**Product:** a handheld, mains-heated socket welder for plastic pipe

**Who needs it and why**
- Plumbers joining PP-R water pipe on site and at the bench.
- They switch between 20 and 32 mm pipe all day and should not have to wait for a tool change.

**What it must do**
- Keep heated dies for both sizes ready at once, to DVS 2208-1 type A.
- Hold 260 °C within 10 K; be adjustable from 180 to 270 °C.
- Reach 260 °C within 5 minutes from 20 °C.
- Show when it is heating and when it is ready.
- Weld a 20 mm pipe whose axis is 25 mm from a wall.
- Let the user change dies with one common hand tool.

**Loads**
- Pipe and fitting are pushed on from opposite sides, up to 150 N each.
- The tool takes a 60 N difference at either size, in the hand or on the stand.
- The cord withstands a 60 N pull.

**Size and fit**
- Fits a case 350 × 150 × 100 mm, cord aside.
- At most 1.3 kg with cord.
- Slides onto our bench stand's horizontal post, 37 × 22 mm, 40 mm long.
- 220 V, 50 Hz, earthed CEE 7/7 plug; at most 900 W, for small site generators.

**Safety**
- Grip no hotter than 50 °C after an hour at 260 °C.
- No opening to live parts passes a 12 mm finger.
- A control that fails "on" must not leave the heater running.

**Business**
- 20,000 a year.
- Factory cost at most €20.

The designer's answer:

## What the welds ask of the tool

Two die pairs must be hot together. The pushes of 150 N mostly cancel through each pair, so the structure is sized by the 60 N difference. Heights below count from the roof of the control box.

The worst place for that 60 N is the die furthest from the hand. With the 20 mm pair 118.5 mm above the roof, it gives:

- 60 × 116.5 = 7 N·m where the hot head meets its 2 mm pad on the roof
- 60 × 190.5 = 11.4 N·m where the grip meets the box, 72 mm below the roof

The other problem is heat: 260 °C at one end, a hand at the other, and a thermostat between them.

## Getting the small die to the wall

The pairs stand in line on a flat aluminium plate, 38.5 mm apart, with the 20 mm pair at the tip. Its axis is 18.7 mm from the plate's end. With the 32 mm pair outermost at the same spacing, the 20 mm axis would lie at least 38.5 + 18.75 = 57 mm from the end, far outside the 25 mm allowed. The plate therefore tapers toward a 16.7 mm tip radius.

Plate, control box and grip follow each other in one line: 137 + 72 + 95 = 304 mm.

## Choices weighed

| Question | Option | Outcome |
|---|---|---|
| Heat source | Two cartridges in drilled holes | Need deep, close-fitting holes and cannot run round the tip |
| | Tubular heater cast into the plate | Chosen: no air gap, and its loop passes round three sides of the 20 mm die hole |
| Plate to box | Solid aluminium neck, 38 × 15 mm, 38 mm long | 160 × 0.00057 / 0.038 × 200 K ≈ 480 W into the box; loses |
| | Two 1.5 mm steel sheets, 76.5 mm wide at the foot | Chosen: 45 × 0.00023 / 0.038 × 200 K ≈ 55 W, before vents narrow the path |
| Control | Electronic controller and sensor | Tighter control, but adds a board and power switch in a warm box; loses on the €20 aim |
| | Capillary thermostat, 50–300 °C | Chosen: one bought unit senses, sets and switches |

## Power and warm-up

Plate and dies hold about 0.24 kg of aluminium. Heating them by 240 K takes 0.24 × 0.95 × 240 ≈ 55 kJ. At 750 W that is 73 s before losses. A 200 W heater would need 275 s for the aluminium alone, leaving too little of the 5 minutes for shields and losses. At 220 V, 750 W draws 3.4 A.

The plate is 15 mm thick, so 4.2 mm of metal covers each side of the 6.6 mm heater tube. Beside the 20 mm die hole the wall is 2.1 mm. The thermostat's bulb lies in the plate below the 32 mm die's hole, with a screw tip behind its shoulder.

## Dies that are right when hot

The dies are turned cold and used at 260 °C, where aluminium has grown by 23.6e-6 × 240 = 0.57 %. The PTFE coat adds 0.025 mm a side. A 20 mm male die that must measure 19.65 mm at its root is therefore turned to 19.49 mm.

One M6 × 25 screw clamps each pair. Its head sits inside the hollow male die, and its thread is in the female die's spigot and floor, 11 mm long. The screw ends flush with the cup's floor, so the pipe has the whole cup. When hot, the aluminium outgrows the steel by 14 mm × 11.6e-6 × 240 ≈ 0.04 mm and the clamp tightens. But 6061-T6 softens and creeps at that heat, under the head and in the thread, so the clamp may be slack once cold: it is to be checked after repeated heating. A 5 mm hexagon key changes the dies.

## Shields that carry, guard and cool

The two sheets that hold the plate also enclose the heater's terminals. One stamped shape serves front and rear, turned half round, which saves a tool. Each closes one side.

The 7 N·m becomes a couple between sheets 16.5 mm apart: 424 N each. That bends the foot, 6.75 mm from sheet to screw, at 424 × 6.75 / 24.9 mm³ ≈ 115 MPa across the screw holes, if all the remaining width works. Stress gathers near the two screws, so the strip is S355.

Mica interrupts the heat path: a 2 mm pad with a window under the feet, and washers under the screw heads.

## Control box, dial and stand

One folded sheet makes roof, back and floor; two welded ends close it. The 45 mm depth takes the 30 mm thermostat and, behind it, the coiled capillary that lets the cover be lifted. Dial and lamps sit on the removable cover. The dial has a tick every 10 K. The thermostat's own 270° of turn would let it reach 300 °C, 30 K above the range asked. A rib inside the knob therefore meets the tall head of the thermostat's upper screw at 270 °C, after 243°. A hand's 1 N·m puts 1000 / 14 = 71 N on the rib and bends its 8 × 2.5 mm root at 71 × 3.5 / 8.3 ≈ 30 MPa, if all its length works. The head presses close to the rib's inner end, and if only the nearer half works the stress is 60 MPa, so the stop is still to be tested by hand.

The stand socket is two lapped channels on the right end. It is 37.7 × 22.5 mm inside and 32 mm deep, so the post has 0.7 and 0.5 mm of play before coating.

Live passes through a one-shot 360 °C cut-out in the plate, then the thermostat, then the heater. The red lamp lies across the heater. The green one lies across the thermostat's contacts and lights when they open.

## Materials and processes at 20,000 a year

| Piece | Material | Process and what it asks |
|---|---|---|
| Heating plate | Aluminium A356 | Gravity die cast round the heater; 3° draft, milled faces |
| Dies | Aluminium 6061-T6 | Turned, PTFE coated; rounded entries |
| Shields | S355 | Stamped and folded, zinc plated; reliefs at the bends |
| Box, ends, cover, channels | Steel DC01 | Stamped, folded where needed, welded, powder coated; bare earth points |
| Pad | Flexible mica sheet | Die cut; rounded corners |
| Knob | PA6 V0 | Injection moulded, ticks and stop rib in the tool |
| Handle | PA6-GF30 V0 | Injection moulded; long drafted core |

Heater, thermostat, cut-out, terminal strip, lamps, grommets, cord set and screws are bought.

## Wiring before closing

1. Weld and coat the box with its nuts, ends and socket; fit grommets, terminal strip and earth stud.
2. Screw on the handle, thread the cord through it, and snap the cord bush into the floor from inside.
3. Screw down pad and rear shield.
4. Wire the plate on the bench, lower it with its leads through the grommets, then close it with the front shield and two through screws.
5. Mount thermostat and lamps on the cover, with the thermostat's tall-headed screw uppermost, and wire them, fit the bulb in the plate, connect the wires to the strip, and screw the cover down.
6. Press on the knob, bolt on the dies, and test earth, insulation and cycling.

## Check against the brief

| Target | Verdict |
|---|---|
| Both sizes ready at once | Met: two pairs, 38.5 mm apart |
| DVS 2208-1 type A | To be tested: gauge the dies hot and check them against the standard |
| 260 °C ± 10 K | To be tested: the switch has about 10 K of its own between off and on |
| 180–270 °C | To be tested: the thermostat spans 50–300 °C, but with the dial stopped at 270 °C the plate must still reach that |
| 5 minute warm-up | To be tested: 73 s for the aluminium, before losses |
| Heating and ready shown | Missed with the dial at off or just turned down, where the green lamp also glows; otherwise met at welding settings |
| 25 mm from a wall | Met: 18.7 mm |
| One common tool for dies | Met: 5 mm hexagon key, with the cold cup held by hand once it is loose |
| 150 N from both sides | To be tested |
| 60 N difference | To be tested: the shields' feet reach about 115 MPa if all their width works; the grip's flange, at 11.4 N·m, and the socket's welds are not worked out, and must be before release |
| 60 N cord pull | To be tested; the pull seats the bush's head on the floor |
| Case 350 × 150 × 100 mm | Met: 304 × 134 × 81 mm |
| 1.3 kg | To be tested: estimated at 1.05 kg, plus about 0.1 kg for the full 1.5 m cord |
| Post 37 × 22 mm | Met: 32 mm of its length is used |
| 220 V, CEE 7/7, 900 W | Met: 750 W |
| Grip at 50 °C | Doubtful: the box is estimated at 65 °C and the grip's flange lies bare on its floor. The heat along the grip must be worked out before release, and an insulating spacer put between flange and floor if the grip's top passes 50 °C; then to be tested |
| 12 mm finger | Met: the largest guard opening is a slit of about 5 mm under the plate |
| Control fails "on" | Missed for now: the heater runs on to 360 °C, where the dies' coat may be spoilt; a lower rating has to be found by test |
| €20 | Not costed; the capillary thermostat and the shared shield serve it |

Two changes named below are not yet in the model: it still has the 360 °C cut-out, and lacks the thermostat's second contact.

Trade-offs I accept, save where a change is named:

- A full 150 N on the 20 mm die from one side only gives 17.5 N·m and may bend the shields.
- The pins that steady the heater during casting leave four 3 mm holes down to its sheath. The small dies' flanges cover them.
- The cut-out opens only well above welding heat, so the dies' coat may be spoilt by then. The cut-out is replaced together with the thermostat. Overheated PTFE gives off fumes that harm the lungs, so before release a lower-rated cut-out must take the place of this one. Its rating has to be found by test with the thermostat bridged and uncoated dies fitted, and the narrower margin may cost a cut-out blown in normal use.
- There is no mains switch. The green lamp also glows with the dial at off, and the tool is isolated only by pulling the plug. Before release the thermostat must have a second contact that cuts the live feed to it and to the green lamp at off, so that both lamps go dark there; its size and price are still to be checked. Just after turning down, green would still mean only "not heating": is that enough for you, or is a second sensor worth its cost?



design.py (build123d, millimetres) builds the pieces and their assembly, and ends with product, the parts list, where each made piece names the folder of its shop programs. Its other words: bodies: what moves as one, the first standing still; joins: how the copies of a body hold; joints: a tree, each at 0 in the pose drawn; after: joints that move first; holds_by: the pair that keeps a setting, or hand, or load; flexible: thin and springy; cables: drawn only; order: each copy with the way it comes from, and how far; show: about six seconds of the product at work; stands: false if it is held, hung or bolted down; along: threaded on before the wire is fixed; in_place: wound, tied or threaded where it sits; yearly: how many are made in a year; spec: the ratings, loads, sizes and flows of such a product; harnesses: wires and cables with their ends, holds and runs, cut to length. Part 1 of 2:

FILE: design.py
"""Handheld socket fusion welder for plastic pipe, 220 V, 750 W."""
from math import cos, radians, sin, sqrt, tan

from build123d import *


ROOF = 260  # the box's top over the floor; all other heights count from that top
T, THIN = 1.5, 1  # sheet steel of box and shields; of cover and stand socket
BEND, SHIELD_BEND = 0.5, 0.8  # inside radius, in thicknesses; the shields carry the plate and are of stronger strip
BEND_OUT = (1 + BEND) * T
M2_5, M2_5_PITCH = 2.5, 0.45
M4, M4_PITCH, M4_CLOSE, M4_CLEAR = 4, 0.7, 4.3, 4.5
M6, M6_PITCH, M6_CLEAR = 6, 1, 6.6
NUT_H, WASHER_H, SPRING_H, LUG_H = 3.2, 0.8, 1, 0.8

# Control box and cover
BOX_W, BOX_D, BOX_H = 102, 45, 72
FRONT, MIDDLE = -BOX_D / 2, -BOX_H / 2
SEAM, END_H = 1.2, BOX_H - 2 * T  # the ends stand out of roof, back and floor by the seam
LIP, TAB, TAB_H, LAP, FLAP_W = 11, 12, 48, 14, 38  # flanges
COVER_W, COVER_H, COVER_R = 101, 54, 2
FACE = FRONT - THIN
COVER_SCREWS = [(x, z) for x in (-44.8, 44.8) for z in (-15.5, 15.5)]
KNOB_X, SPINDLE_HOLE = 16.5, 10
INDEX_Z, INDEX_L, INDEX_W, INDEX_DEPTH = -6.5, 4, 1, 0.2  # the scale is read against this line
LAMP_X, LAMP_Z, LAMP_HOLE = -26, 11, 10.4
EARTH_X, EARTH_Z = 28, -56  # in the back wall
BOND_X, BOND_Z, BOND_L = -15, -58, 10  # earth tab behind the cover
GROMMET_D, GROMMET_HOLE, GROMMET_LIP = 8, 8.2, 1.8

# Terminal strip on the back wall, where cord, head and panel meet
POLES = ("L", "L1", "L2", "N")  # live, behind the cut-out, behind the thermostat, neutral
STRIP_X, STRIP_Z, POLE_PITCH = -21, -34, 8
STRIP_W, STRIP_H, STRIP_SEAT, POLE_H = 16.5, 13, 6.4, 3.4
STRIP_SCREWS = [STRIP_X - POLE_PITCH, STRIP_X + POLE_PITCH]

# Socket for the post of a bench stand: two lapped channels
SOCKET_L, SOCKET_D, SOCKET_H, SOCKET_TOP = 32, 42, 24.5, -1
SOCKET_SEAM, SOCKET_LAP, SOCKET_PLAY = 13.5, 2, 0.3

# Heating plate
PLATE_T, PLATE_DRAFT = 15, 3
TIP_R, TIP_Z, FLANK = 16.7, 120.5, 11.3
FLARE_Z, SHOULDER = 82, (32.5, 57)
EAR_OUT, EAR_IN, EAR_TOP, EAR_Z, ROOT_Z = 37, 19, 44, 34.5, 43.5
DIE_HOLE = 10.2
TUBE_D, LEG_X, LOOP_R, TUBE_END = 6.6, 13, 10.5, 30
BEAD_H, PIN_D, PIN_L = 4, 2.5, 7
SLEEVE_D, SLEEVE_BORE, SLEEVE_L = 6, 4, 24  # over each pin and its weld, captive between bead and grommet
STEADY_D = 3  # left under the small dies by the pins that hold the heater's loop in casting
BULB_D, BULB_L, BULB_HOLE, BULB_DEPTH = 5, 22, 5.1, 28.5  # wholly in the plate, in heat paste, below the die's hole
KEEPER_Z = 47.8  # a screw seats on the rear face; its tip stands behind the bulb's shoulder
SEAT_X, SEAT_Z, SEAT_HOLE = 24, 35.5, 15  # tapped seats under the ears: cut-out left, earth screw right
STEM_L, CUTOUT_AF, CUTOUT_H = 11, 8, 4  # the cut-out's fusible link lies in its M6 stem
LUG_REACH, LUG_L = 7, 8  # the plate's earth lug
GROMMETS = [step * LEG_X for step in range(-2, 3)]  # for cut-out, live, capillary, neutral and earth

# Pad and shields
PAD_W, PAD_D, PAD_T, PAD_R = 85, 41, 2, 3
PAD_SLOT = 13  # round the grommets
WINDOW_W, WINDOW_D = 42, 33  # the feet bear only round their screws, and pass less heat
MICA_D, MICA_T, FOOT_HOLE = 9, 1, 5  # washers and wide holes keep the hot feet off their screws
SHIELD_W, SHIELD_TOP, SHIELD_GAP = 83, 47.5, 0.5
SHIELD_Y, SHIELD_EDGE, KNEE = PLATE_T / 2 + T, SHIELD_W / 2 - T - SHIELD_GAP, PAD_T + (1.5 + SHIELD_BEND) * T
NOTCH_TOP_W, NOTCH_W, NOTCH_Z, NOTCH_R = 40, 29, 38.5, 2
NOTCH = [(-NOTCH_W / 2, NOTCH_Z), (NOTCH_W / 2, NOTCH_Z), (NOTCH_TOP_W / 2, SHIELD_TOP), (NOTCH_TOP_W, SHIELD_TOP),
         (0, 2 * SHIELD_TOP), (-NOTCH_TOP_W, SHIELD_TOP), (-NOTCH_TOP_W / 2, SHIELD_TOP)]
VENT_D, VENT_X, VENT_Z, VENT_LOW = 4.5, 7, 8.4, 10.8
VENTS = [(column * VENT_X, VENT_LOW + (row + column % 2 / 2) * VENT_Z) for column in range(-5, 6) for row in range(3)]
SCREW_X, SCREW_Z = 30.5, 40
SLOTS = [(-SCREW_X, 4), (SCREW_X, 6)]  # screw and run; front and rear ones run opposite ways, so their ends locate the plate
FOOT_Y, FOOT_SCREW_Y = 20, 15
FOOT_END, FOOT_RELIEF = -37, 1.5  # a relief parts the foot's bend from the side's
FOOT_SCREWS = [(x, y) for x in (-SCREW_X, SCREW_X) for y in (-FOOT_SCREW_Y, FOOT_SCREW_Y)]

# Dies by pipe size: height on the plate, outside, working length, hollow of the male, and the two tapers
# The tapers (wide, narrow) follow DVS 2208-1 type A, coated and at 260 C: the pipe comes out 0.5 over the fitting's bore
DIES = {20: dict(z=118.5, outside=26, length=14.5, hollow=16, male=(19.65, 19.4), female=(20.15, 19.94)),
        32: dict(z=80, outside=37.5, length=18, hollow=28, male=(31.65, 31.34), female=(32.15, 31.9))}
GROWTH, PTFE = 23.6e-6 * (260 - 20), 0.025
DIE_FLANGE, MALE_FLOOR, DIE_EDGE, DIE_ENTRY, DIE_ROOT = 3.5, 5, 0.5, 1, 0.4
FEMALE_FLOOR, CUP_ENTRY, SPIGOT_D, SPIGOT_L = 5, 2, 10, 6

# Knob
KNOB_GAP, KNOB_H, KNOB_WALL = 1, 26, 2
SKIRT_D, RIM_H, SKIRT_H = 52.5, 2.5, 8
GRIP_AF, GRIP_DRAFT, DISH_D, DISH = 27, 3.5, 21, 0.5
TICK_STEP, TICK_DEPTH, ZERO_AT = 9, 0.4, -90  # a tick every 10 K
TOP_TICK = 27  # at 270 C a rib in the knob meets the tall head of the thermostat's upper screw
STOP_R, STOP_Y, STOP_Z, STOP_L, STOP_T = 13.5, 3.6, 0.9, 8, 2.5  # the rib passes over the lower screw's flat head
SHORT_TICK, LONG_TICK = (2.8, 0.6), (4, 1)
HUB_D, HUB_SLIT, KNOB_FIT = 9, 1, 0.1
RING_H, RING_T = 6, 0.6  # spring ring on the slit hub, opened from 8.4

# Thermostat
STAT_SPAN, STAT_X, STAT_Y, STAT_Z, STAT_TABS = 28, 44, 36, 30, 10
SPINDLE_D, SPINDLE_FLAT, SPINDLE_L, FLAT_L = 6, 4.6, 23, 12
CAPILLARY_D, CAPILLARY_SLEEVE, CAPILLARY_R, CAPILLARY_Z = 1.5, 3, 5, -9
COIL_D, COIL_Y, COIL_PITCH = 24, 18.5, 3.6
HUB_END = SPINDLE_L - FLAT_L - THIN - KNOB_GAP

# Lamps
LAMP_RIM, LAMP_D, LAMP_H, LENS_D = 13, 12, 10, 7.5
LAMP_THREAD, LAMP_BARREL, LAMP_LEADS = 10, 16, 5

# Handle
HANDLE_L, HANDLE_D, HANDLE_WALL, HANDLE_DRAFT = 95, 30.5, 2.4, 1
NOSE_L, NOSE_D = 20, 21
FLANGE_W, FLANGE_D, FLANGE_T, FLANGE_R = 44, 36, 4, 5
HANDLE_SCREWS = [(x, y) for x in (-17, 17) for y in (-13, 13)]
MOUTH_D, MOUTH_R, MOUTH_L = 7.6, 10.5, 8.5  # a bell mouth of 1.5 cord diameters' radius eases the cord's bend
BUSH_HOLE, BUSH_FLATS, BUSH_HEAD, BUSH_HEAD_T, BUSH_L = 12, 10.8, 15, 6.4, 16
BUSH_X, BUSH_Z, BUSH_GROOVE = -6, T - BOX_H, T + 0.2  # in the box's floor; a pull on the cord seats its head
CORD_D = 6.8
PLUG_D, PLUG_L, PLUG_X = 39.5, 62, -170  # CEE 7/7

UP = (Align.CENTER, Align.CENTER, Align.MIN)
DOWN = (Align.CENTER, Align.CENTER, Align.MAX)
FORWARD, BACKWARD, OVER = (90, 0, 0), (-90, 0, 0), (180, 0, 0)


def folded(sheet, *corners, bend=BEND):
    """Section of sheet with square bends; the corners run anticlockwise along its outside."""
    outside = [Vector(corner) for corner in corners]
    inward = [Vector(0, 0, sheet).cross((b - a).normalized()) for a, b in zip(outside, outside[1:])]
    inside = [p + a + b for p, a, b in zip(outside, [Vector(), *inward], [*inward, Vector()])]
    with BuildSketch() as section:
        Polygon(*outside, *inside[::-1], align=None)
        for points, radius in ((inside, bend * sheet), (outside, (1 + bend) * sheet)):
            fillet([section.vertices().sort_by_distance(p)[0] for p in points[1:-1]], radius)
    return section.sketch


def make_box():
    """Roof, back and floor, with a lip above and below the cover."""
    d, h = BOX_D / 2, BOX_H / 2
    with BuildPart() as box:
        with BuildSketch(Plane.YZ):
            add(folded(T, (-d, LIP - h), (-d, -h), (d, -h), (d, h), (-d, h), (-d, h - LIP)))
        extrude(amount=BOX_W / 2 - SEAM, both=True)
        with Locations((0, 0, h)):
            with GridLocations(LEG_X, 0, len(GROMMETS), 1):
                Hole(GROMMET_HOLE / 2, T)
            with Locations(*FOOT_SCREWS):
                Hole(M4_CLEAR / 2, T)
        with Locations((0, 0, T - h)), Locations(*HANDLE_SCREWS):
            Hole(M4_CLEAR / 2, T)
        with BuildSketch(Plane.XY.offset(-h)), Locations((BUSH_X, 0)):  # two flats keep the cord bush from turning
            Circle(BUSH_HOLE / 2)
            Rectangle(BUSH_FLATS, BUSH_HEAD, mode=Mode.INTERSECT)
        extrude(amount=T, mode=Mode.SUBTRACT)
        with Locations(*[Location((x, d, STRIP_Z - MIDDLE), BACKWARD) for x in STRIP_SCREWS]):
            Hole(M2_5 / 2, T)
        with Locations(Location((EARTH_X, d, EARTH_Z - MIDDLE), BACKWARD)):
            Hole(M4_CLEAR / 2, T)
        with Locations((KNOB_X, -d, INDEX_Z - MIDDLE)):
            Box(INDEX_W, 2 * INDEX_DEPTH, INDEX_L, mode=Mode.SUBTRACT)
    return box.part


def make_box_end():
    """Three flanges are spot welded inside roof, back and floor; its front tab takes the cover's screws."""
    d, h = BOX_D / 2, END_H / 2
    with BuildPart() as wall:
        with BuildSketch():
            add(folded(T, (-TAB, -d), (0, -d), (0, d - T), (-LAP, d - T)))
        extrude(amount=h - BEND_OUT, both=True)
        with Locations((0, -d, h), (0, -d, -h)):
            Box(2 * TAB, 2 * BEND_OUT, END_H - TAB_H, mode=Mode.SUBTRACT)
        with BuildSketch(Plane.XZ.offset(d - BEND_OUT)):
            add(folded(T, (-LAP, -h), (0, -h), (0, h), (-LAP, h)))
        extrude(amount=-FLAP_W)
        with Locations(*[Location((x - BOX_W / 2, T - d, z), BACKWARD) for x, z in COVER_SCREWS if x > 0]):
            Hole(M4_CLEAR / 2, T)
    return wall.part


def make_cover():
    with BuildPart() as cover:
        with BuildSketch():
            RectangleRounded(COVER_W, COVER_H, COVER_R)
            with Locations(*COVER_SCREWS, (KNOB_X, STAT_SPAN / 2), (KNOB_X, -STAT_SPAN / 2)):
                Circle(M4_CLEAR / 2, mode=Mode.SUBTRACT)
            with Locations((KNOB_X, 0)):
                Circle(SPINDLE_HOLE / 2, mode=Mode.SUBTRACT)
            with Locations((LAMP_X, LAMP_Z), (LAMP_X, -LAMP_Z)):
                Circle(LAMP_HOLE / 2, mode=Mode.SUBTRACT)
        extrude(amount=THIN)
    return cover.part


SOCKET_UPPER = (SOCKET_D - 2 * THIN - SOCKET_PLAY, SOCKET_SEAM + SOCKET_LAP)
SOCKET_LOWER = (SOCKET_D, SOCKET_H - SOCKET_SEAM)


def make_socket_half(width, leg):
    with BuildPart() as half:
        with BuildSketch(Plane.YZ):
            add(folded(THIN, (-width / 2, leg), (-width / 2, 0), (width / 2, 0), (width / 2, leg)))
        extrude(amount=SOCKET_L / 2, both=True)
    return half.part


def make_pad():
    with BuildPart() as pad:
        with BuildSketch():
            RectangleRounded(PAD_W, PAD_D, PAD_R)
            SlotCenterToCenter(2 * GROMMETS[-1], PAD_SLOT, mode=Mode.SUBTRACT)
            RectangleRounded(WINDOW_W, WINDOW_D, PAD_R, mode=Mode.SUBTRACT)
            with Locations(*FOOT_SCREWS):
                Circle(M4_CLEAR / 2, mode=Mode.SUBTRACT)
        extrude(amount=PAD_T)
    return pad.part


def make_shield():
    """The front shield; turned half round it is the rear one. Each closes one side."""
    w, d = SHIELD_W / 2, SHIELD_Y
    with BuildPart() as shield:
        with BuildSketch(Plane.XY.offset(PAD_T)):  # face and side
            add(folded(T, (-w, d - SHIELD_GAP), (-w, -d), (SHIELD_EDGE, -d), bend=SHIELD_BEND))
        extrude(amount=SHIELD_TOP - PAD_T)
        with Locations((FOOT_END - FOOT_RELIEF, 0, KNEE)):
            Box(SHIELD_W, 2 * d, KNEE, align=(Align.MIN, Align.CENTER, Align.MAX), mode=Mode.SUBTRACT)
        with BuildSketch(Plane.YZ.offset(FOOT_END)):  # foot
            add(folded(T, (-FOOT_Y, PAD_T), (T - d, PAD_T), (T - d, KNEE), bend=SHIELD_BEND))
        extrude(amount=SHIELD_EDGE - FOOT_END)
        with BuildSketch(Plane.XZ) as cuts:
            Polygon(*NOTCH, align=None)
            fillet([v for v in cuts.vertices() if T < abs(v.X) < w - T], NOTCH_R)
            with Locations(*VENTS):
                Circle(VENT_D / 2)
            for x, run in SLOTS:
                with Locations((x - run / 2, SCREW_Z)):
                    SlotCenterToCenter(run, M4_CLEAR)
        extrude(amount=d, mode=Mode.SUBTRACT)
        with Locations((0, 0, PAD_T + T)), Locations((-SCREW_X, -FOOT_SCREW_Y), (SCREW_X, -FOOT_SCREW_Y)):
            Hole(FOOT_HOLE / 2, T)
    return shield.part


def make_heater_tube():
    top = DIES[20]["z"] + LOOP_R
    with BuildPart() as tube:
        with BuildLine(Plane.XZ):  # the legs close in toward the tip
            leg = FilletPolyline((LEG_X, TUBE_END), (LEG_X, FLARE_Z), (LOOP_R, top - 2 * LOOP_R), (LOOP_R, top - LOOP_R), radius=40)
            ThreePointArc(leg @ 1, (0, top), (-LOOP_R, top - LOOP_R))
            mirror(leg, Plane.YZ)
        with BuildSketch(Plane.XY.offset(TUBE_END)), Locations((LEG_X, 0)):
            Circle(TUBE_D / 2)
        sweep()
    return tube.part


def paddle(thickness):
    """The plate's outer form, drafted both ways from the parting."""
    touch = (TIP_R * cos(radians(FLANK)), TIP_Z + TIP_R * sin(radians(FLANK)))
    flare = (touch[0] + (touch[1] - FLARE_Z) * tan(radians(FLANK)), FLARE_Z)
    with BuildPart() as form:
        with BuildSketch(Plane.XZ) as outline:
            with BuildLine():
                flank = Line(touch, flare)
                TangentArc(flare, SHOULDER, tangent=flank % 1)
                TangentArc((EAR_OUT, EAR_TOP), SHOULDER, tangent=(0, 1))
                FilletPolyline((EAR_OUT, EAR_TOP), (EAR_OUT, EAR_Z), (EAR_IN, EAR_Z), (EAR_IN, ROOT_Z), (0, ROOT_Z), radius=3)
                mirror(about=Plane.YZ)
                ThreePointArc(touch, (0, TIP_Z + TIP_R), (-touch[0], touch[1]))
            make_face()
            fillet([v for v in outline.vertices() if abs(v.Y - SHOULDER[1]) < 0.1], 10)
        extrude(amount=thickness / 2, taper=PLATE_DRAFT)
        mirror(about=Plane.XZ)
    return form.part


def steady_pins():
    with BuildPart() as pins:
        with BuildSketch(Plane.XZ.offset(PLATE_T)), Locations((0, DIES[20]["z"])), GridLocations(2 * LOOP_R, 0, 2, 1):
            Circle(STEADY_D / 2 + PLATE_T / 2 * tan(radians(PLATE_DRAFT)))
        extrude(amount=-PLATE_T, taper=PLATE_DRAFT)
        mirror(about=Plane.XZ)
    return pins.part


def make_plate():
    with BuildPart() as plate:
        add(paddle(PLATE_T))
        add(steady_pins(), mode=Mode.SUBTRACT)
        add(make_heater_tube(), mode=Mode.SUBTRACT)
        with Locations(Plane.XZ):
            with Locations(*[(0, die["z"]) for die in DIES.values()]):
                Hole(DIE_HOLE / 2)
            with Locations((-SCREW_X, SCREW_Z), (SCREW_X, SCREW_Z)):
                Hole(M4_CLOSE / 2)
            with Locations((0, KEEPER_Z)):
                Cylinder(M4 / 2, PLATE_T, align=DOWN, mode=Mode.SUBTRACT)
        with Locations((0, 0, ROOT_Z)):
            Cylinder(BULB_HOLE / 2, BULB_DEPTH, align=UP, mode=Mode.SUBTRACT)
        with Locations((0, 0, SEAT_Z)):  # both ears are milled flat
            Box(2 * EAR_OUT, PLATE_T, SEAT_Z, align=DOWN, mode=Mode.SUBTRACT)
        for x, size in ((-SEAT_X, M6), (SEAT_X, M4)):
            with Locations((x, 0, SEAT_Z)):
                Cylinder(size / 2, SEAT_HOLE, align=UP, mode=Mode.SUBTRACT)
    return plate.part


def taper(pipe, kind):
    """Wide and narrow diameter of a die as turned: cold, and without its coat."""
    coat = 2 * PTFE if kind == "male" else -2 * PTFE
    return [round(hot / (1 + GROWTH) - coat, 2) for hot in DIES[pipe][kind]]


def make_male_die(pipe):
    """Melts the fitting's socket; hollow, with the screw's head inside."""
    die = DIES[pipe]
    wide, narrow = taper(pipe, "male")
    rim, top = die["outside"] / 2, DIE_FLANGE + die["length"]
    with BuildPart() as male:
        with BuildSketch(Plane.XZ) as section:
            Polygon((M6_CLEAR / 2, 0), (rim, 0), (rim, DIE_FLANGE), (wide / 2, DIE_FLANGE), (narrow / 2, top),
                    (die["hollow"] / 2, top), (die["hollow"] / 2, MALE_FLOOR), (M6_CLEAR / 2, MALE_FLOOR), align=None)
            fillet(section.vertices().group_by(Axis.Y)[-1].sort_by(Axis.X)[-1], DIE_ENTRY)
            fillet([section.vertices().sort_by_distance(corner)[0] for corner in ((wide / 2, DIE_FLANGE), (die["hollow"] / 2, MALE_FLOOR))], DIE_ROOT)
            chamfer(section.vertices().group_by(Axis.X)[-1], DIE_EDGE)
        revolve()
    return male.part


def make_female_die(pipe):
    """Melts the pipe's end; its tapped spigot stands in the plate."""
    die = DIES[pipe]
    wide, narrow = taper(pipe, "female")
    rim, top = die["outside"] / 2, FEMALE_FLOOR + die["length"]
    with BuildPart() as female:
        with BuildSketch(Plane.XZ) as section:
            Polygon((M6 / 2, -SPIGOT_L), (SPIGOT_D / 2, -SPIGOT_L), (SPIGOT_D / 2, 0), (rim, 0), (rim, top),
                    (wide / 2, top), (narrow / 2, FEMALE_FLOOR), (M6 / 2, FEMALE_FLOOR), align=None)
            fillet(section.vertices().group_by(Axis.Y)[-1].sort_by(Axis.X)[0], CUP_ENTRY)
            fillet(section.vertices().sort_by_distance((narrow / 2, FEMALE_FLOOR))[0], DIE_ROOT)
            chamfer(section.vertices().group_by(Axis.X)[-1], DIE_EDGE)
            chamfer(section.vertices().group_by(Axis.Y)[0].sort_by(Axis.X)[-1], DIE_EDGE)
        revolve()
    return female.part


def knob_form(inset):
    """Conical skirt and eight-sided grip, inset from the knob's skin."""
    lean = tan(radians(GRIP_DRAFT))
    rim = SKIRT_D / 2 - inset
    with BuildPart() as form:
        with BuildSketch(Plane.XZ):
            Polygon((0, 0), (rim, 0), (rim - RIM_H * lean, RIM_H - inset / 2), (GRIP_AF / 2 - inset, SKIRT_H - inset / 2),
                    (0, SKIRT_H - inset / 2), align=None)
        revolve()
        with BuildSketch():
            RegularPolygon(GRIP_AF / 2 + KNOB_H * lean - inset, 8, major_radius=False, rotation=22.5)
        extrude(amount=KNOB_H - inset, taper=GRIP_DRAFT)
    return form.part


def make_knob():
    bottom, ceiling = HUB_END + FLAT_L, KNOB_H - DISH - KNOB_WALL
    with BuildPart() as ticks:
        with BuildSketch():
            for step in (0, *range(5, TOP_TICK + 1)):  # off, and 50 to 270 C
                length, width = SHORT_TICK if step % 5 else LONG_TICK
                with PolarLocations(SKIRT_D / 2 - 1 - length / 2, 1, ZERO_AT + step * TICK_STEP):
                    Rectangle(length, width)
        extrude(amount=SKIRT_H)
        with Locations((0, 0, -TICK_DEPTH)):
            add(knob_form(0), mode=Mode.SUBTRACT)
    with BuildPart() as hollow:
        with Locations((0, 0, -DISH)):
            add(knob_form(KNOB_WALL))
        with BuildSketch(Plane.XY.offset(SKIRT_H)), PolarLocations(STOP_R, 1, ZERO_AT + TOP_TICK * TICK_STEP), Locations((0, STOP_Y)):
            Rectangle(STOP_L, STOP_T, align=(Align.MIN, Align.MIN))
        extrude(amount=STOP_Z - SKIRT_H, taper=0.5, mode=Mode.SUBTRACT)  # leaves the stop rib standing
    with BuildPart() as knob:
        add(knob_form(0))
        chamfer(knob.edges().group_by(Axis.Z)[-1], 0.4)
        with Locations((0, 0, KNOB_H)):
            Cone(DISH_D / 2 - DISH, DISH_D / 2, DISH, align=DOWN, mode=Mode.SUBTRACT)
        add(hollow.part, mode=Mode.SUBTRACT)
        add(ticks.part, mode=Mode.SUBTRACT)
        with Locations((0, 0, HUB_END)):
            Cone(HUB_D / 2 - 0.02, HUB_D / 2 + 0.12, ceiling - HUB_END, align=UP)
        chamfer(knob.edges().filter_by(GeomType.CIRCLE).filter_by_position(Axis.Z, HUB_END - 0.01, HUB_END + 0.01), 0.5)
        fillet(knob.edges().filter_by_position(Axis.Z, ceiling - 0.01, ceiling + 0.01), 0.5)
        with BuildSketch(Plane.XY.offset(bottom)):  # for a 6 mm spindle with a flat
            Circle((SPINDLE_D - KNOB_FIT) / 2)
            split(bisect_by=Plane.YZ.offset(SPINDLE_FLAT - (SPINDLE_D + KNOB_FIT) / 2), keep=Keep.BOTTOM)
        extrude(amount=-FLAT_L, taper=-0.5, mode=Mode.SUBTRACT)
        with BuildSketch(Plane.XY.offset(bottom)):
            Rectangle(HUB_D + 1, HUB_SLIT)
        extrude(amount=-FLAT_L, taper=-0.5, mode=Mode.SUBTRACT)
        with Locations((0, 0, bottom)):
            Cone(1.5, 1.4, ceiling - bottom, align=UP, mode=Mode.SUBTRACT)
    return knob.part


def make_handle():
    neck = HANDLE_D / 2
    waist, waist_z = neck - (HANDLE_L - NOSE_L) * tan(radians(HANDLE_DRAFT)), NOSE_L - HANDLE_L
    throat, floor = MOUTH_L - HANDLE_L, HANDLE_WALL - HANDLE_L
    lip = MOUTH_D / 2 + MOUTH_R - sqrt(MOUTH_R ** 2 - MOUTH_L ** 2)
    with BuildPart() as handle:
        with BuildSketch(Plane.XZ) as section:
            with BuildLine():
                side = Line((neck, 0), (waist, waist_z))
                nose = TangentArc(side @ 1, (NOSE_D / 2, -HANDLE_L), tangent=side % 1)
                mouth = TangentArc((MOUTH_D / 2, throat), (lip, -HANDLE_L), tangent=(0, -1))
                Line(nose @ 1, mouth @ 1)
                Polyline(mouth @ 0, (0, throat), (0, 0), side @ 0)
            make_face()
            fillet(section.vertices().group_by(Axis.Y)[0], 1)
        revolve()
        with BuildSketch():
            RectangleRounded(FLANGE_W, FLANGE_D, FLANGE_R)
        extrude(amount=-FLANGE_T, taper=1)
        fillet(handle.edges().filter_by(GeomType.CIRCLE).filter_by(lambda e: e.is_closed and abs(e.center().Z + FLANGE_T) < 0.01), 0.8)
        with BuildSketch(Plane.XZ) as room:  # cored round the mouth
            with BuildLine():
                side = Line((neck - HANDLE_WALL, 0), (waist - HANDLE_WALL, waist_z))
                nose = TangentArc(side @ 1, (NOSE_D / 2 - HANDLE_WALL / 2, floor), tangent=side % 1)
                Polyline(nose @ 1, (lip, floor), (MOUTH_D / 2 + HANDLE_WALL / 2, throat), (0, throat), (0, 0), side @ 0)
            make_face()
            fillet(room.vertices().group_by(Axis.Y)[0], 0.6)
        revolve(mode=Mode.SUBTRACT)
        with Locations(*HANDLE_SCREWS):
            Hole(M4_CLEAR / 2, FLANGE_T)
    return handle.part


# Bought parts

def make_heater_bead():
    with BuildPart() as bead:
        Cylinder(TUBE_D / 2, BEAD_H, align=DOWN)
        chamfer(bead.edges().group_by(Axis.Z)[0], 0.8)
    return bead.part


def make_heater_pin():
    with BuildPart() as pin:
        Cylinder(PIN_D / 2, PIN_L, align=DOWN)
    return pin.part


def make_thermostat_body():
    with BuildPart() as body:
        with Locations((0, 0, -1.5)):
            Box(STAT_X, STAT_Y, STAT_Z - 4.5, align=DOWN)
            fillet(body.edges().filter_by(Axis.Z), 3)
            Cylinder(12, STAT_Z - 1.5, align=DOWN)
            with GridLocations(STAT_SPAN, 0, 2, 1):
                Hole(2.2, 5)
        Box(STAT_X + 2, 24, 1.5, align=DOWN)  # its steel bracket
        with GridLocations(STAT_X + 1, 0, 2, 1):
            Box(1, 12, 16, align=DOWN)
        with GridLocations(STAT_SPAN, 0, 2, 1):
            Hole(M4 / 2, 2)
        Hole(SPINDLE_D / 2 + 0.1, 4.5)
        with Locations((0, -STAT_Y / 2, 9 - STAT_Z)), GridLocations(2 * STAT_TABS, 0, 2, 1):
            Box(11, 5, 6)
            with Locations((0, -6, 0)):
                Box(6.3, 8, 0.8)  # push-on terminals
    return body.part


def make_thermostat_spindle():
    with BuildPart() as spindle:
        with Locations((0, 0, -4)):
            Cylinder(SPINDLE_D / 2, SPINDLE_L + 4, align=UP)
        chamfer(spindle.edges().group_by(Axis.Z)[-1], 0.5)
        with Locations((0, SPINDLE_FLAT, SPINDLE_L)):
            Box(SPINDLE_D, SPINDLE_D, FLAT_L, align=DOWN, mode=Mode.SUBTRACT)
    return spindle.part


def capillary_run(d, bore=0):
    """From the bulb to a coil behind the switch, which stretches when the cover is lifted."""
    start, last = ROOT_Z + BULB_DEPTH - BULB_L, MIDDLE + CAPILLARY_R + 1
    with BuildPart() as run:
        with BuildLine():
            path = FilletPolyline((0, 0, start), (0, 0, CAPILLARY_Z), (0, COIL_Y, CAPILLARY_Z), (0, COIL_Y, MIDDLE), radius=CAPILLARY_R)
            for way in (1, -1, 1):
                path = TangentArc(path @ 1, path @ 1 + (way * COIL_D, -COIL_PITCH / 2, 0), tangent=path % 1)
            FilletPolyline(path @ 1, (COIL_D, (path @ 1).Y, last), (COIL_D, FRONT + STAT_Z, last), radius=CAPILLARY_R)
        with BuildSketch(Plane.XY.offset(start)):
            Circle(d / 2)
            if bore:
                Circle(bore / 2, mode=Mode.SUBTRACT)
        sweep()
    return run.part


def make_thermostat_capillary():
    with BuildPart() as capillary:
        add(capillary_run(CAPILLARY_D))
        with Locations((0, 0, ROOT_Z + BULB_DEPTH)):
            Cylinder(BULB_D / 2, BULB_L, align=DOWN)
    return capillary.part


def make_cutout():
    with BuildPart() as cutout:
        with BuildSketch():
            RegularPolygon(CUTOUT_AF / 2, 6, major_radius=False, rotation=30)
        extrude(amount=-CUTOUT_H)
        Cylinder(M6 / 2, STEM_L, align=UP)
    return cutout.part


def make_terminal_strip():
    """Housing, brass tubes and clamp screws as one."""
    with BuildPart() as strip:
        Box((len(POLES) - 1) * POLE_PITCH, 5, 2.5, align=UP)
        with GridLocations(POLE_PITCH, 0, len(POLES), 1):
            Box(POLE_PITCH - 1, STRIP_W, STRIP_SEAT, align=UP)
        with GridLocations(POLE_PITCH, 8.4, len(POLES), 2):
            Cylinder(3, STRIP_H, align=UP)
            with Locations((0, 0, STRIP_H)):
                Hole(2.25, 1.5)
                Box(4, 0.8, 4.8, mode=Mode.SUBTRACT)
        with GridLocations(POLE_PITCH, 0, len(POLES), 1), Locations(Location((0, 0, POLE_H), FORWARD)):
            Hole(1.4)
        with GridLocations(POLE_PITCH, 0, len(POLES) - 1, 1):
            Hole(1.35)
    return strip.part


def make_lamp():
    with BuildPart() as lamp:
        Cone(LAMP_D / 2, LAMP_D / 2 - 0.3, LAMP_H, align=UP)
        fillet(lamp.edges().group_by(Axis.Z)[-1], 0.8)
        Cylinder(LAMP_RIM / 2, 2, align=UP)
        Cylinder(LAMP_THREAD / 2, LAMP_BARREL, align=DOWN)
        with BuildSketch(Plane.XY.offset(LAMP_H)):  # prisms of the lens
            Circle(LENS_D / 2)
            with Locations(Rot(Z=45)), GridLocations(1.4, 1.4, 5, 5):
                Rectangle(1, 1, mode=Mode.SUBTRACT)
        extrude(amount=-0.3, mode=Mode.SUBTRACT)
    return lamp.part


def make_earth_tab():
    with BuildPart() as tab:
        Box(6.3, 8, 0.8, align=(Align.CENTER, Align.MIN, Align.MIN))
        Box(6.3, 0.8, BOND_L, align=UP)
    return tab.part


def make_earth_lug():
    """Ring terminal whose barrel is bent square."""
    with BuildPart() as lug:
        Cylinder(4, LUG_H, align=UP)
        Box(LUG_REACH, 4, LUG_H, align=(Align.MIN, Align.CENTER, Align.MIN))
        Hole(M4_CLOSE / 2)
        with Locations((LUG_REACH, 0)):
            Cylinder(2, LUG_L, align=UP)
    return lug.part


def make_knob_ring():
    with BuildPart() as ring:
        Cylinder(HUB_D / 2 + RING_T, RING_H, align=UP)
        Hole(HUB_D / 2)
        Box(0.8, HUB_D, RING_H, align=(Align.CENTER, Align.MIN, Align.MIN), mode=Mode.SUBTRACT)
    return ring.part


def make_grommet():
    with BuildPart() as grommet:
        with Locations((0, 0, 0), (0, 0, -T - GROMMET_LIP)):
            Cylinder(6, GROMMET_LIP, align=UP)
        fillet(grommet.edges().filter_by(GeomType.CIRCLE), 0.7)
        Cylinder(GROMMET_D / 2, T, align=DOWN)
        Hole(2.5)
    return grommet.part


def make_cord_bush():
    """Drawn closed: the hole holds its two halves shut on the cord."""
    tail = BUSH_L - BUSH_HEAD_T
    with BuildPart() as bush:
        Cylinder(BUSH_HOLE / 2, BUSH_GROOVE, align=UP)
        with Locations((0, 0, BUSH_GROOVE)):
            Cone(BUSH_HOLE / 2 + 0.5, BUSH_HOLE / 2 - 0.9, tail - BUSH_GROOVE, align=UP)  # snaps behind the wall
        Box(2 * BUSH_HOLE, BUSH_FLATS, 2 * BUSH_L, mode=Mode.INTERSECT)
        with BuildSketch():
            Circle(BUSH_HEAD / 2)
            Rectangle(2 * BUSH_HEAD, BUSH_FLATS + 2.4, mode=Mode.INTERSECT)
        extrude(amount=-BUSH_HEAD_T)
        Hole(CORD_D / 2)  # without the ridges that grip the cord
    return bush.part


def make_plug():
    with BuildPart() as plug:
        with BuildSketch():
            Circle(18.4)
            with GridLocations(36.8, 0, 2, 1):
                Rectangle(5, 5.4, mode=Mode.SUBTRACT)  # for the socket's guide ribs
            with GridLocations(0, 40.4, 1, 2):
                Rectangle(9, 10, mode=Mode.SUBTRACT)  # for its earth clips
            with Locations((0, 10)):
                Circle(2.6, mode=Mode.SUBTRACT)  # for an earth pin
        extrude(amount=17.5)
        with BuildSketch(Plane.XZ):
            Polygon((0, 17.5), (PLUG_D / 2, 17.5), (PLUG_D / 2, 21.5), (9, 38), (5, 38), (4, PLUG_L), (0, PLUG_L), align=None)
        revolve()
        for ring in range(5):
            with Locations((0, 0, 40.5 + 4.8 * ring)):
                Cylinder(6.4 - 0.3 * ring, 3)
    return plug.part


def make_plug_contacts():
    with BuildPart() as contacts:
        with GridLocations(19, 0, 2, 1):
            Cylinder(2.4, 19, align=DOWN)
        fillet(contacts.edges().group_by(Axis.Z)[0], 1.7)
        with Locations((0, 0, 1)), GridLocations(0, 31.2, 1, 2):
            Box(5, 0.8, 16.5, align=UP)
    return contacts.part


def make_cross_screw(length, head_d=7.5, head_h=1.4, crown=0.8, d=M4):
    """With a cross recess; an M4 wafer head unless the sizes say otherwise."""
    recess, point = 0.55 * d, 0.15 * d
    with BuildPart() as screw:
        Cylinder(head_d / 2, head_h, align=UP)
        fillet(screw.edges().group_by(Axis.Z)[-1], crown)
        Cylinder(d / 2, length, align=DOWN)
        chamfer(screw.edges().group_by(Axis.Z)[0], 0.4)
        with BuildSketch(Plane.XZ, Plane.YZ):
            Polygon((-recess, head_h), (-point, head_h - recess), (point, head_h - recess), (recess, head_h), align=None)
        extrude(amount=0.5, both=True, mode=Mode.SUBTRACT)
    return screw.part


def make_socket_screw(d, length, head_d, key, depth):
    """With a hexagon socket; the head is as high as the thread is wide."""
    with BuildPart() as screw:
        Cylinder(head_d / 2, d, align=UP)
        Cylinder(d / 2, length, align=DOWN)
        chamfer(screw.edges().group_by(Axis.Z)[0] + screw.edges().group_by(Axis.Z)[-1], 0.5)
        with BuildSketch(Plane.XY.offset(d)):
            RegularPolygon(key / 2, 6, major_radius=False)
        extrude(amount=-depth, mode=Mode.SUBTRACT)
    return screw.part


def make_nut(thread=M4, flats=7, height=NUT_H, sides=6):
    with BuildPart() as nut:
        with BuildSketch():
            RegularPolygon(flats / 2, sides, major_radius=False, rotation=180 / sides)
            Circle(thread / 2, mode=Mode.SUBTRACT)
        extrude(amount=height)
    return nut.part


def make_ring(outside, bore, height):
    """A washer or a length of sleeve."""
    with BuildPart() as ring:
        Cylinder(outside / 2, height, align=UP)
        Hole(bore / 2)
    return ring.part


def at(x, y, z):
    """A point of the product, from its height over the box's top."""
    return [x, y, ROOF + z]


def place(x, y, z, turn=(0, 0, 0)):
    return Location(at(x, y, z), turn)

BACK = BOX_D / 2 - T
LUGS_Y = BACK - WASHER_H - NUT_H - 2 * LUG_H  # in front of the two earth lugs
WELD_NUTS = [*((x, y, -T, OVER) for x, y in FOOT_SCREWS), *((x, y, T - BOX_H) for x, y in HANDLE_SCREWS),
             *((x, FRONT + T, MIDDLE + z, BACKWARD) for x, z in COVER_SCREWS)]

if __name__ == "__main__":
    thermostat = place(KNOB_X, FRONT, MIDDLE, (90, 0, -90))
    plug = Location((PLUG_X, 0, PLUG_D / 2), (0, 90, 90))
    socket_x, skin = (BOX_W + SOCKET_L) / 2, PLATE_T / 2
    shield, lamp, nut, weld_nut = make_shield(), make_lamp(), make_nut(), make_nut(height=3.5, sides=4)
    short_screw, long_screw = make_cross_screw(6), make_cross_screw(10)
    pan_head = dict(head_d=8, head_h=3.1, crown=1.8)
    toothed_washer = make_ring(8, M4_CLOSE, WASHER_H)  # without its teeth
    spring_washer = make_ring(9, M4_CLOSE, SPRING_H)  # conical, drawn pressed flat
    assembly = Compound(children=[
        place(0, 0, MIDDLE) * make_box(),  # Control box-1
        *[place(side * BOX_W / 2, 0, MIDDLE, (0, turn, 0)) * make_box_end() for side, turn in ((1, 0), (-1, 180))],  # Box end
        place(socket_x, 0, SOCKET_TOP, OVER) * make_socket_half(*SOCKET_UPPER),  # Upper stand channel-1
        place(socket_x, 0, SOCKET_TOP - SOCKET_H) * make_socket_half(*SOCKET_LOWER),  # Lower stand channel-1
        place(0, FRONT, MIDDLE, FORWARD) * make_cover(),  # Cover-1
        place(0, 0, 0) * make_pad(),  # Insulating pad-1
        *[place(0, 0, 0, (0, 0, turn)) * shield for turn in (0, 180)],  # Shield
        place(0, 0, 0) * make_plate(),  # Heating plate-1
        place(0, -skin, DIES[20]["z"], FORWARD) * make_male_die(20),  # Male die 20-1
        place(0, -skin, DIES[32]["z"], FORWARD) * make_male_die(32),  # Male die 32-1
        place(0, skin, DIES[20]["z"], BACKWARD) * make_female_die(20),  # Female die 20-1
        place(0, skin, DIES[32]["z"], BACKWARD) * make_female_die(32),  # Female die 32-1
        place(KNOB_X, FACE - KNOB_GAP, MIDDLE, FORWARD) * make_knob(),  # Knob-1
        place(0, 0, -BOX_H) * make_handle(),  # Handle-1
        place(0, 0, 0) * make_heater_tube(),  # Heater tube-1
        *[place(x, 0, TUBE_END) * make_heater_bead() for x in (-LEG_X, LEG_X)],  # Heater bead
        *[place(x, 0, TUBE_END - BEAD_H) * make_heater_pin() for x in (-LEG_X, LEG_X)],  # Heater terminal
        thermostat * make_thermostat_body(),  # Thermostat body-1
        thermostat * make_thermostat_spindle(),  # Thermostat spindle-1
        place(0, 0, 0) * make_thermostat_capillary(),  # Thermostat capillary-1
        place(0, 0, 0) * capillary_run(CAPILLARY_SLEEVE, CAPILLARY_D + 0.1),  # Capillary sleeve-1
        *[place(x, 0, GROMMET_LIP) * make_ring(SLEEVE_D, SLEEVE_BORE, SLEEVE_L) for x in (-LEG_X, LEG_X)],  # Terminal sleeve
        place(-SEAT_X, 0, SEAT_Z) * make_cutout(),  # Thermal cutout-1
        place(STRIP_X, BACK, STRIP_Z, FORWARD) * make_terminal_strip(),  # Terminal strip-1
        *[place(x, BACK - STRIP_SEAT, STRIP_Z, FORWARD) * make_cross_screw(8, 5, 2.1, 1.2, M2_5) for x in STRIP_SCREWS],  # Strip screw
        place(LAMP_X, FACE, MIDDLE + LAMP_Z, FORWARD) * lamp,  # Green lamp-1
        place(LAMP_X, FACE, MIDDLE - LAMP_Z, FORWARD) * lamp,  # Red lamp-1
        *[place(LAMP_X, FRONT, MIDDLE + z, BACKWARD) * make_nut(LAMP_THREAD, 13, 3) for z in (LAMP_Z, -LAMP_Z)],  # Lamp nut
        *[place(x, 0, 0) * make_grommet() for x in GROMMETS],  # Grommet
        place(BUSH_X, 0, BUSH_Z, (180, 0, 90)) * make_cord_bush(),  # Cord bush-1
        plug * make_plug(),  # Mains plug-1
        plug * make_plug_contacts(),  # Plug contacts-1
        *[place(0, -skin - MALE_FLOOR, die["z"], FORWARD) * make_socket_screw(M6, 25, 10, 5, 3.3) for die in DIES.values()],  # Die screw
        *[place(x, -SHIELD_Y, SCREW_Z, FORWARD) * make_cross_screw(25, **pan_head) for x in (-SCREW_X, SCREW_X)],  # Shield screw
        place(-SCREW_X, SHIELD_Y, SCREW_Z, BACKWARD) * spring_washer,  # Spring washer-1
        place(SCREW_X, SHIELD_Y, SCREW_Z, BACKWARD) * spring_washer,  # Spring washer-2
        *[place(x, SHIELD_Y + SPRING_H, SCREW_Z, BACKWARD) * nut for x in (-SCREW_X, SCREW_X)],  # Shield nut
        place(SEAT_X, 0, SEAT_Z - LUG_H, OVER) * spring_washer,  # Spring washer-3
        place(SEAT_X, 0, SEAT_Z, OVER) * make_earth_lug(),  # Earth lug-1
        *[place(x, y, PAD_T + T) * make_ring(MICA_D, M4_CLOSE, MICA_T) for x, y in FOOT_SCREWS],  # Mica washer
        *[place(x, y, PAD_T + T + MICA_T) * long_screw for x, y in FOOT_SCREWS],  # Foot screw
        *[place(x, y, -BOX_H - FLANGE_T, OVER) * long_screw for x, y in HANDLE_SCREWS],  # Handle screw
        *[place(x, FACE, MIDDLE + z, FORWARD) * short_screw for x, z in COVER_SCREWS],  # Cover screw
        place(KNOB_X, FACE, MIDDLE - STAT_SPAN / 2, FORWARD) * short_screw,  # Bracket screw-1
        place(KNOB_X, FACE, MIDDLE + STAT_SPAN / 2, FORWARD) * make_socket_screw(M4, 6, 7, 3, 2),  # Stop screw-1
        place(0, skin, KEEPER_Z, BACKWARD) * short_screw,  # Bulb screw-1
        place(KNOB_X, FACE - KNOB_GAP - HUB_END, MIDDLE, FORWARD) * make_knob_ring(),  # Knob ring-1
        *[place(*seat) * weld_nut for seat in WELD_NUTS],  # Weld nut
        place(EARTH_X, BOX_D / 2, EARTH_Z, BACKWARD) * make_cross_screw(12, **pan_head),  # Earth screw-1
        place(SEAT_X, 0, SEAT_Z - LUG_H - SPRING_H, OVER) * make_cross_screw(12, **pan_head),  # Earth screw-2
        *[place(EARTH_X, y, EARTH_Z, FORWARD) * toothed_washer for y in (BACK, LUGS_Y)],  # Toothed washer
        place(BOND_X, FRONT, BOND_Z, (-90, 0, 180)) * make_earth_tab(),  # Earth tab-1
        *[place(EARTH_X, y - WASHER_H, EARTH_Z, FORWARD) * nut for y in (BACK, LUGS_Y)],  # Earth nut
    ])


def copies(name, *numbers):
    return [f"{name}-{n}" for n in numbers]


def put(names, way, travel=30):
    return {"put": [names] if isinstance(names, str) else names, "from": way, "travel": travel}


def thread(male, d, pitch, start, end):
    return {"male": male, "d": d, "pitch": pitch, "from": start, "to": end}


def wafer_screw(length, more=""):
    return {"bought": f"wafer head machine screw M4x{length}, cross recess{more}", "material": "steel", "finish": YELLOW_ZINC, "grams": 1,
            "threads": [thread(True, M4, M4_PITCH, [0, 0, 0], [0, 0, -length])]}


def neon_lamp(colour, finish):
    return {"bought": f"neon indicator lamp 10 mm, 230 V, with resistor and two PTFE leads, {colour}", "material": "PC", "finish": finish, "grams": 4,
            "threads": [thread(True, LAMP_THREAD, 1, [0, 0, 0], [0, 0, -LAMP_BARREL])]}


GREY, BROWN, YELLOW_ZINC = "#8b8d88 paint", "#8a6a52 paint", "#b0a070 zinc"
HEATER = "tubular heating element 220 V 750 W, U form, 6.6 mm, for casting in"
THERMOSTAT = "capillary thermostat 50-300 C, 16 A, bulb 5 x 22, tube 225 in a glass sleeve"
PLUG = "European mains plug CEE 7/7, 10 A, moulded on 90 C rubber cord 3 x 0.75 mm2"
RIGHT, LEFT, REAR, FORE, ABOVE, BELOW = [1, 0, 0], [-1, 0, 0], [0, 1, 0], [0, -1, 0], [0, 0, 1], [0, 0, -1]


def end(copy, by, point, out, **more):
    return {"on": copy, "by": by, "at": at(*point), "out": out, **more}


def switch_tab(side):
    return end("Thermostat body-1", "spade 6.3", (KNOB_X - STAT_Y / 2 - 3, FRONT + STAT_Z - 9, MIDDLE + side * STAT_TABS), LEFT)


def pole(net, way, **more):
    """The head's leads enter the strip from above, those of cord and panel from below."""
    x = STRIP_X + (POLES.index(net) - (len(POLES) - 1) / 2) * POLE_PITCH
    return end("Terminal strip-1", "ferrule", (x, BACK - POLE_H, STRIP_Z + way[2] * STRIP_W / 2), way, **more)


def cutout_lead(side):
    return end("Thermal cutout-1", "lead", (side * 1.3 - SEAT_X, 0, SEAT_Z - CUTOUT_H), BELOW)


def heater_pin(number, side):
    return end(f"Heater terminal-{number}", "weld", (side * LEG_X, 0, TUBE_END - BEAD_H - PIN_L), BELOW)


def lamp_lead(colour, side):
    z = MIDDLE + (LAMP_Z if colour == "Green" else -LAMP_Z)
    return end(f"{colour} lamp-1", "lead", (LAMP_X, FACE + LAMP_BARREL, z + side * LAMP_LEADS / 2), REAR)


AMPS, GLOW = 3.4, 0.002
HEAVY, LIGHT = "0.75 mm2 PTFE 600 V", "0.5 mm2 PTFE 600 V"  # in the box only
HOT = "0.75 mm2 nickel, glass braid"  # every lead of the head; good for 450 C
NUTS_ON = {"Control box-1": copies("Weld nut", *range(1, 9)), "Box end-2": copies("Weld nut", 9, 10), "Box end-1": copies("Weld nut", 11, 12)}

product = {
    "name": "Handheld socket fusion welder for plastic pipe",
    "yearly": 20000,
    "stands": False,
    "pieces": {
        "Control box": {"folder": "box", "material": "steel DC01", "finish": GREY},
        "Box end": {"folder": "box_end", "material": "steel DC01", "finish": GREY},
        "Upper stand channel": {"folder": "upper_channel", "material": "steel DC01", "finish": GREY},
        "Lower stand channel": {"folder": "lower_channel", "material": "steel DC01", "finish": GREY},
        "Cover": {"folder": "cover", "material": "steel DC01", "finish": GREY},
        "Insulating pad": {"folder": "pad", "material": "mica sheet", "finish": "#9a8680 plastic"},  # the flexible grade, which a knife cuts
        "Shield": {"folder": "shield", "material": "structural steel S355", "finish": "zinc steel"},
        "Heating plate": {"folder": "plate", "material": "aluminium A356", "finish": "aluminium"},
        **{f"{kind} die {pipe}": {"folder": f"{kind.lower()}_die_{pipe}", "material": "aluminium 6061-T6", "finish": BROWN}
           for kind in ("Male", "Female") for pipe in DIES},
        "Knob": {"folder": "knob", "material": "PA6 V0", "finish": "#1c1c26 plastic"},
        "Handle": {"folder": "handle", "material": "PA6-GF30 V0", "finish": "black plastic"},
        "Heater tube": {"bought": HEATER, "material": "steel", "finish": "blackened steel", "grams": 35},
        "Heater bead": {"bought": HEATER, "material": "ceramic", "finish": "white ceramic", "grams": 0.4},
        "Heater terminal": {"bought": HEATER, "material": "steel, nickel-plated", "finish": "nickel", "grams": 0.25},
        "Thermostat body": {"bought": THERMOSTAT, "material": "zinc steel", "finish": "zinc steel", "grams": 65,
                            "threads": [thread(False, M4, M4_PITCH, [x, 0, 0], [x, 0, -1.5]) for x in (-STAT_SPAN / 2, STAT_SPAN / 2)]},
        "Thermostat spindle": {"bought": THERMOSTAT, "material": "zinc steel", "finish": "zinc steel", "grams": 6},
        # the tube is bent by hand; the bulb on its end is stiff
        "Thermostat capillary": {"bought": THERMOSTAT, "material": "stainless steel", "finish": "stainless steel", "grams": 6, "flexible": True},
        "Capillary sleeve": {"bought": THERMOSTAT, "material": "glass fibre braid", "finish": "black fabric", "grams": 1.5, "flexible": True},
        "Terminal sleeve": {"bought": "steatite insulating tube 6 x 4 x 24", "material": "ceramic", "finish": "white ceramic", "grams": 1},
        # 90 K over the dial's top, so that only a failed thermostat blows it; it is replaced with that
        "Thermal cutout": {"bought": "one-shot thermal cut-out (thermal fuse) 360 C, 250 V 10 A, insulated in an M6 probe, two nickel leads in glass braid",
                           "material": "stainless steel", "finish": "stainless steel", "grams": 3,
                           "threads": [thread(True, M6, M6_PITCH, [0, 0, 0], [0, 0, STEM_L])]},
        "Terminal strip": {"bought": "terminal strip, 4 poles, 2.5 mm2, 450 V, 24 A", "material": "pa6", "finish": "white plastic", "grams": 8.8},
        "Strip screw": {"bought": "ISO7045 M2.5x8"},
        "Green lamp": neon_lamp("green", "#0a9a6c plastic"),
        "Red lamp": neon_lamp("red", "#b0141e plastic"),
        "Lamp nut": {"bought": "nylon panel nut M10x1", "material": "PA6", "finish": "white plastic", "grams": 0.3,
                     "threads": [thread(False, LAMP_THREAD, 1, [0, 0, 0], [0, 0, 3])]},
        "Grommet": {"bought": "silicone grommet for an 8 mm hole, 8 x 5, 1.5 mm panel", "material": "silicone", "finish": "black rubber", "grams": 0.5, "flexible": True},
        "Cord bush": {"bought": "snap-in nylon cord anchor (strain relief) for a 6.8 mm cord, hole 12 x 10.8", "material": "pa6", "finish": "black plastic", "grams": 1.2},
        "Mains plug": {"bought": PLUG, "material": "pvc", "finish": "black plastic", "grams": 38},
        "Plug contacts": {"bought": PLUG, "material": "brass, nickel plated", "finish": "nickel", "grams": 7},
        "Die screw": {"bought": "ISO4762 M6x25", "finish": "zinc steel"},
        "Shield screw": {"bought": "ISO7045 M4x25", "material": "steel", "finish": YELLOW_ZINC},
        "Shield nut": {"bought": "ISO4032 M4"},
        "Spring washer": {"bought": "conical spring washer DIN 6796 M4, stainless", "material": "stainless spring steel 301", "finish": "stainless steel", "grams": 0.4},
        "Mica washer": {"bought": "mica insulating washer 4.3 x 9 x 1", "material": "mica", "finish": "#b8b4aa plastic", "grams": 0.1},
        "Earth lug": {"bought": "nickel ring terminal M4, uninsulated, bent 90 degrees", "material": "nickel", "finish": "nickel", "grams": 0.8},
        "Foot screw": wafer_screw(10, ", thread lock patch"),
        "Handle screw": wafer_screw(10, ", thread lock patch"),
        "Cover screw": wafer_screw(6),
        "Bracket screw": wafer_screw(6),
        "Stop screw": {"bought": "ISO4762 M4x6", "finish": "zinc steel"},
        "Bulb screw": wafer_screw(6),
        "Knob ring": {"bought": "spring steel compression clip for a 9 mm knob hub", "material": "spring steel", "finish": "blackened steel",
                      "grams": 0.8, "flexible": True},
        "Weld nut": {"bought": "square weld nut DIN 928 M4", "material": "steel C10C", "finish": "steel", "grams": 1,
                     "threads": [thread(False, M4, M4_PITCH, [0, 0, 0], [0, 0, 3.5])]},
        "Earth screw": {"bought": "ISO7045 M4x12"},
        "Toothed washer": {"bought": "toothed lock washer DIN 6798 A 4.3", "material": "spring steel", "finish": "zinc steel", "grams": 0.2},
        "Earth tab": {"bought": "weld-on earth tab 6.3 x 0.8", "material": "steel DC01", "finish": "steel", "grams": 0.7},
        "Earth nut": {"bought": "ISO4032 M4"},
    },
    "bodies": {"frame": ["Control box-1"], "knob": ["Knob-1", "Knob ring-1", "Thermostat spindle-1"]},
    "joins": [
        *[[wall, "Control box-1", "weld"] for wall in copies("Box end", 1, 2)],  # spot welds to roof, back and floor
        *[[nut, sheet, "weld"] for sheet, nuts in NUTS_ON.items() for nut in nuts],  # projection welds
        ["Upper stand channel-1", "Lower stand channel-1", "weld"],  # TIG, along both laps
        ["Upper stand channel-1", "Box end-1", "weld"],  # TIG stitches
        ["Lower stand channel-1", "Box end-1", "weld"],
        ["Earth tab-1", "Cover-1", "weld"],  # projection weld
        ["Heating plate-1", "Heater tube-1", "overmould"],  # cast in
        ["Knob-1", "Thermostat spindle-1", "press"],  # the ring closes the slit hub, the flat carries the torque
        ["Knob ring-1", "Knob-1", "clamp"],
        ["Cord bush-1", "Control box-1", "snap"],
    ],
    "joints": [
        {"name": "temperature", "type": "hinge", "on": "frame", "moves": "knob", "at": at(KNOB_X, FRONT, MIDDLE), "axis": REAR,
         "range": [-20 * TICK_STEP, (TOP_TICK - 20) * TICK_STEP], "holds_by": ["Thermostat spindle-1", "Thermostat body-1"]}],
    # Live runs through cut-out and thermostat to the heater. The red lamp lies across the heater and the green one across
    # the thermostat's contacts, so a blown cut-out darkens both. Cord, head and panel are each wired aside.
    "harnesses": [
        {"name": "Supply", "after": "Cord bush-1",  # the cord is drawn shorter than its 1.5 m
         "ends": {"plug": {"on": "Mains plug-1", "by": "mould", "at": [PLUG_X + PLUG_L, 0, PLUG_D / 2], "out": RIGHT},
                  "jacket": {"by": "strip", "at": at(BUSH_X, 0, -60), "along": ABOVE, "fitted_in_place": True},
                  "earth": end("Earth nut-1", "ring M4", (EARTH_X, BACK - WASHER_H - NUT_H, EARTH_Z), LEFT, row=FORE, fitted_in_place=True),
                  "live": pole("L", BELOW), "neutral": pole("N", BELOW)},
         "holds": {"bush": {"by": "Cord bush-1", "at": at(BUSH_X, 0, BUSH_Z), "along": ABOVE}},
         "runs": [["plug", 240, at(0, 0, -BOX_H - HANDLE_L - 10), at(0, 0, MOUTH_L - BOX_H - HANDLE_L), "bush", 10.5, "jacket"],
                  ["jacket", 85, at(-10, 7, -54), at(-20, 9, -63), at(-6, 14, -66), "earth"],
                  ["jacket", 45, at(-14, 4, -54), at(-28, 14, -58), "live"],
                  ["jacket", 48, at(-10, 4, -52), at(-14, 12, -58), "neutral"]],
         "cables": [{"kind": "3x0.75 rubber mains cable", "d": CORD_D, "from": "plug", "to": "jacket",
                     "cores": [["L", "1", "1", "brown", AMPS], ["N", "2", "2", "blue", AMPS], ["PE", "3", "3", "green-yellow", 0]]}],
         "wires": [["L", "jacket.1", "live.1", "0.75 mm2 brown", AMPS], ["N", "jacket.2", "neutral.1", "0.75 mm2 blue", AMPS],
                   ["PE", "jacket.3", "earth.1", "0.75 mm2 green-yellow"]]},
        *[{"name": f"Cut-out {net}", "after": "Earth screw-2", "ends": {"cutout": cutout_lead(side), "strip": pole(net, ABOVE, after="@head")},
           "runs": [["cutout", 63, at(GROMMETS[0] + side * 1.2, 0, 2), at(GROMMETS[0] + side * 1.2, 0, -4), "strip"]],
           "wires": [[net, "cutout.1", "strip.1", f"{HOT} white", AMPS]]} for net, side in (("L", -1), ("L1", 1))],
        *[{"name": f"Heater {net}", "after": "Earth screw-2", "ends": {"heater": heater_pin(number, side), "strip": pole(net, ABOVE, after="@head")},
           "runs": [["heater", length, at(side * LEG_X, 0, 4), at(side * LEG_X, 0, -4), *way, "strip"]],
           "wires": [[net, "heater.1", "strip.1", f"{HOT} {colour}", AMPS]]}
          for net, number, side, colour, length, way in (("L2", 1, -1, "red", 50, []), ("N", 2, 1, "blue", 63, [at(10, 7, -10), at(0, 12, -13)]))],
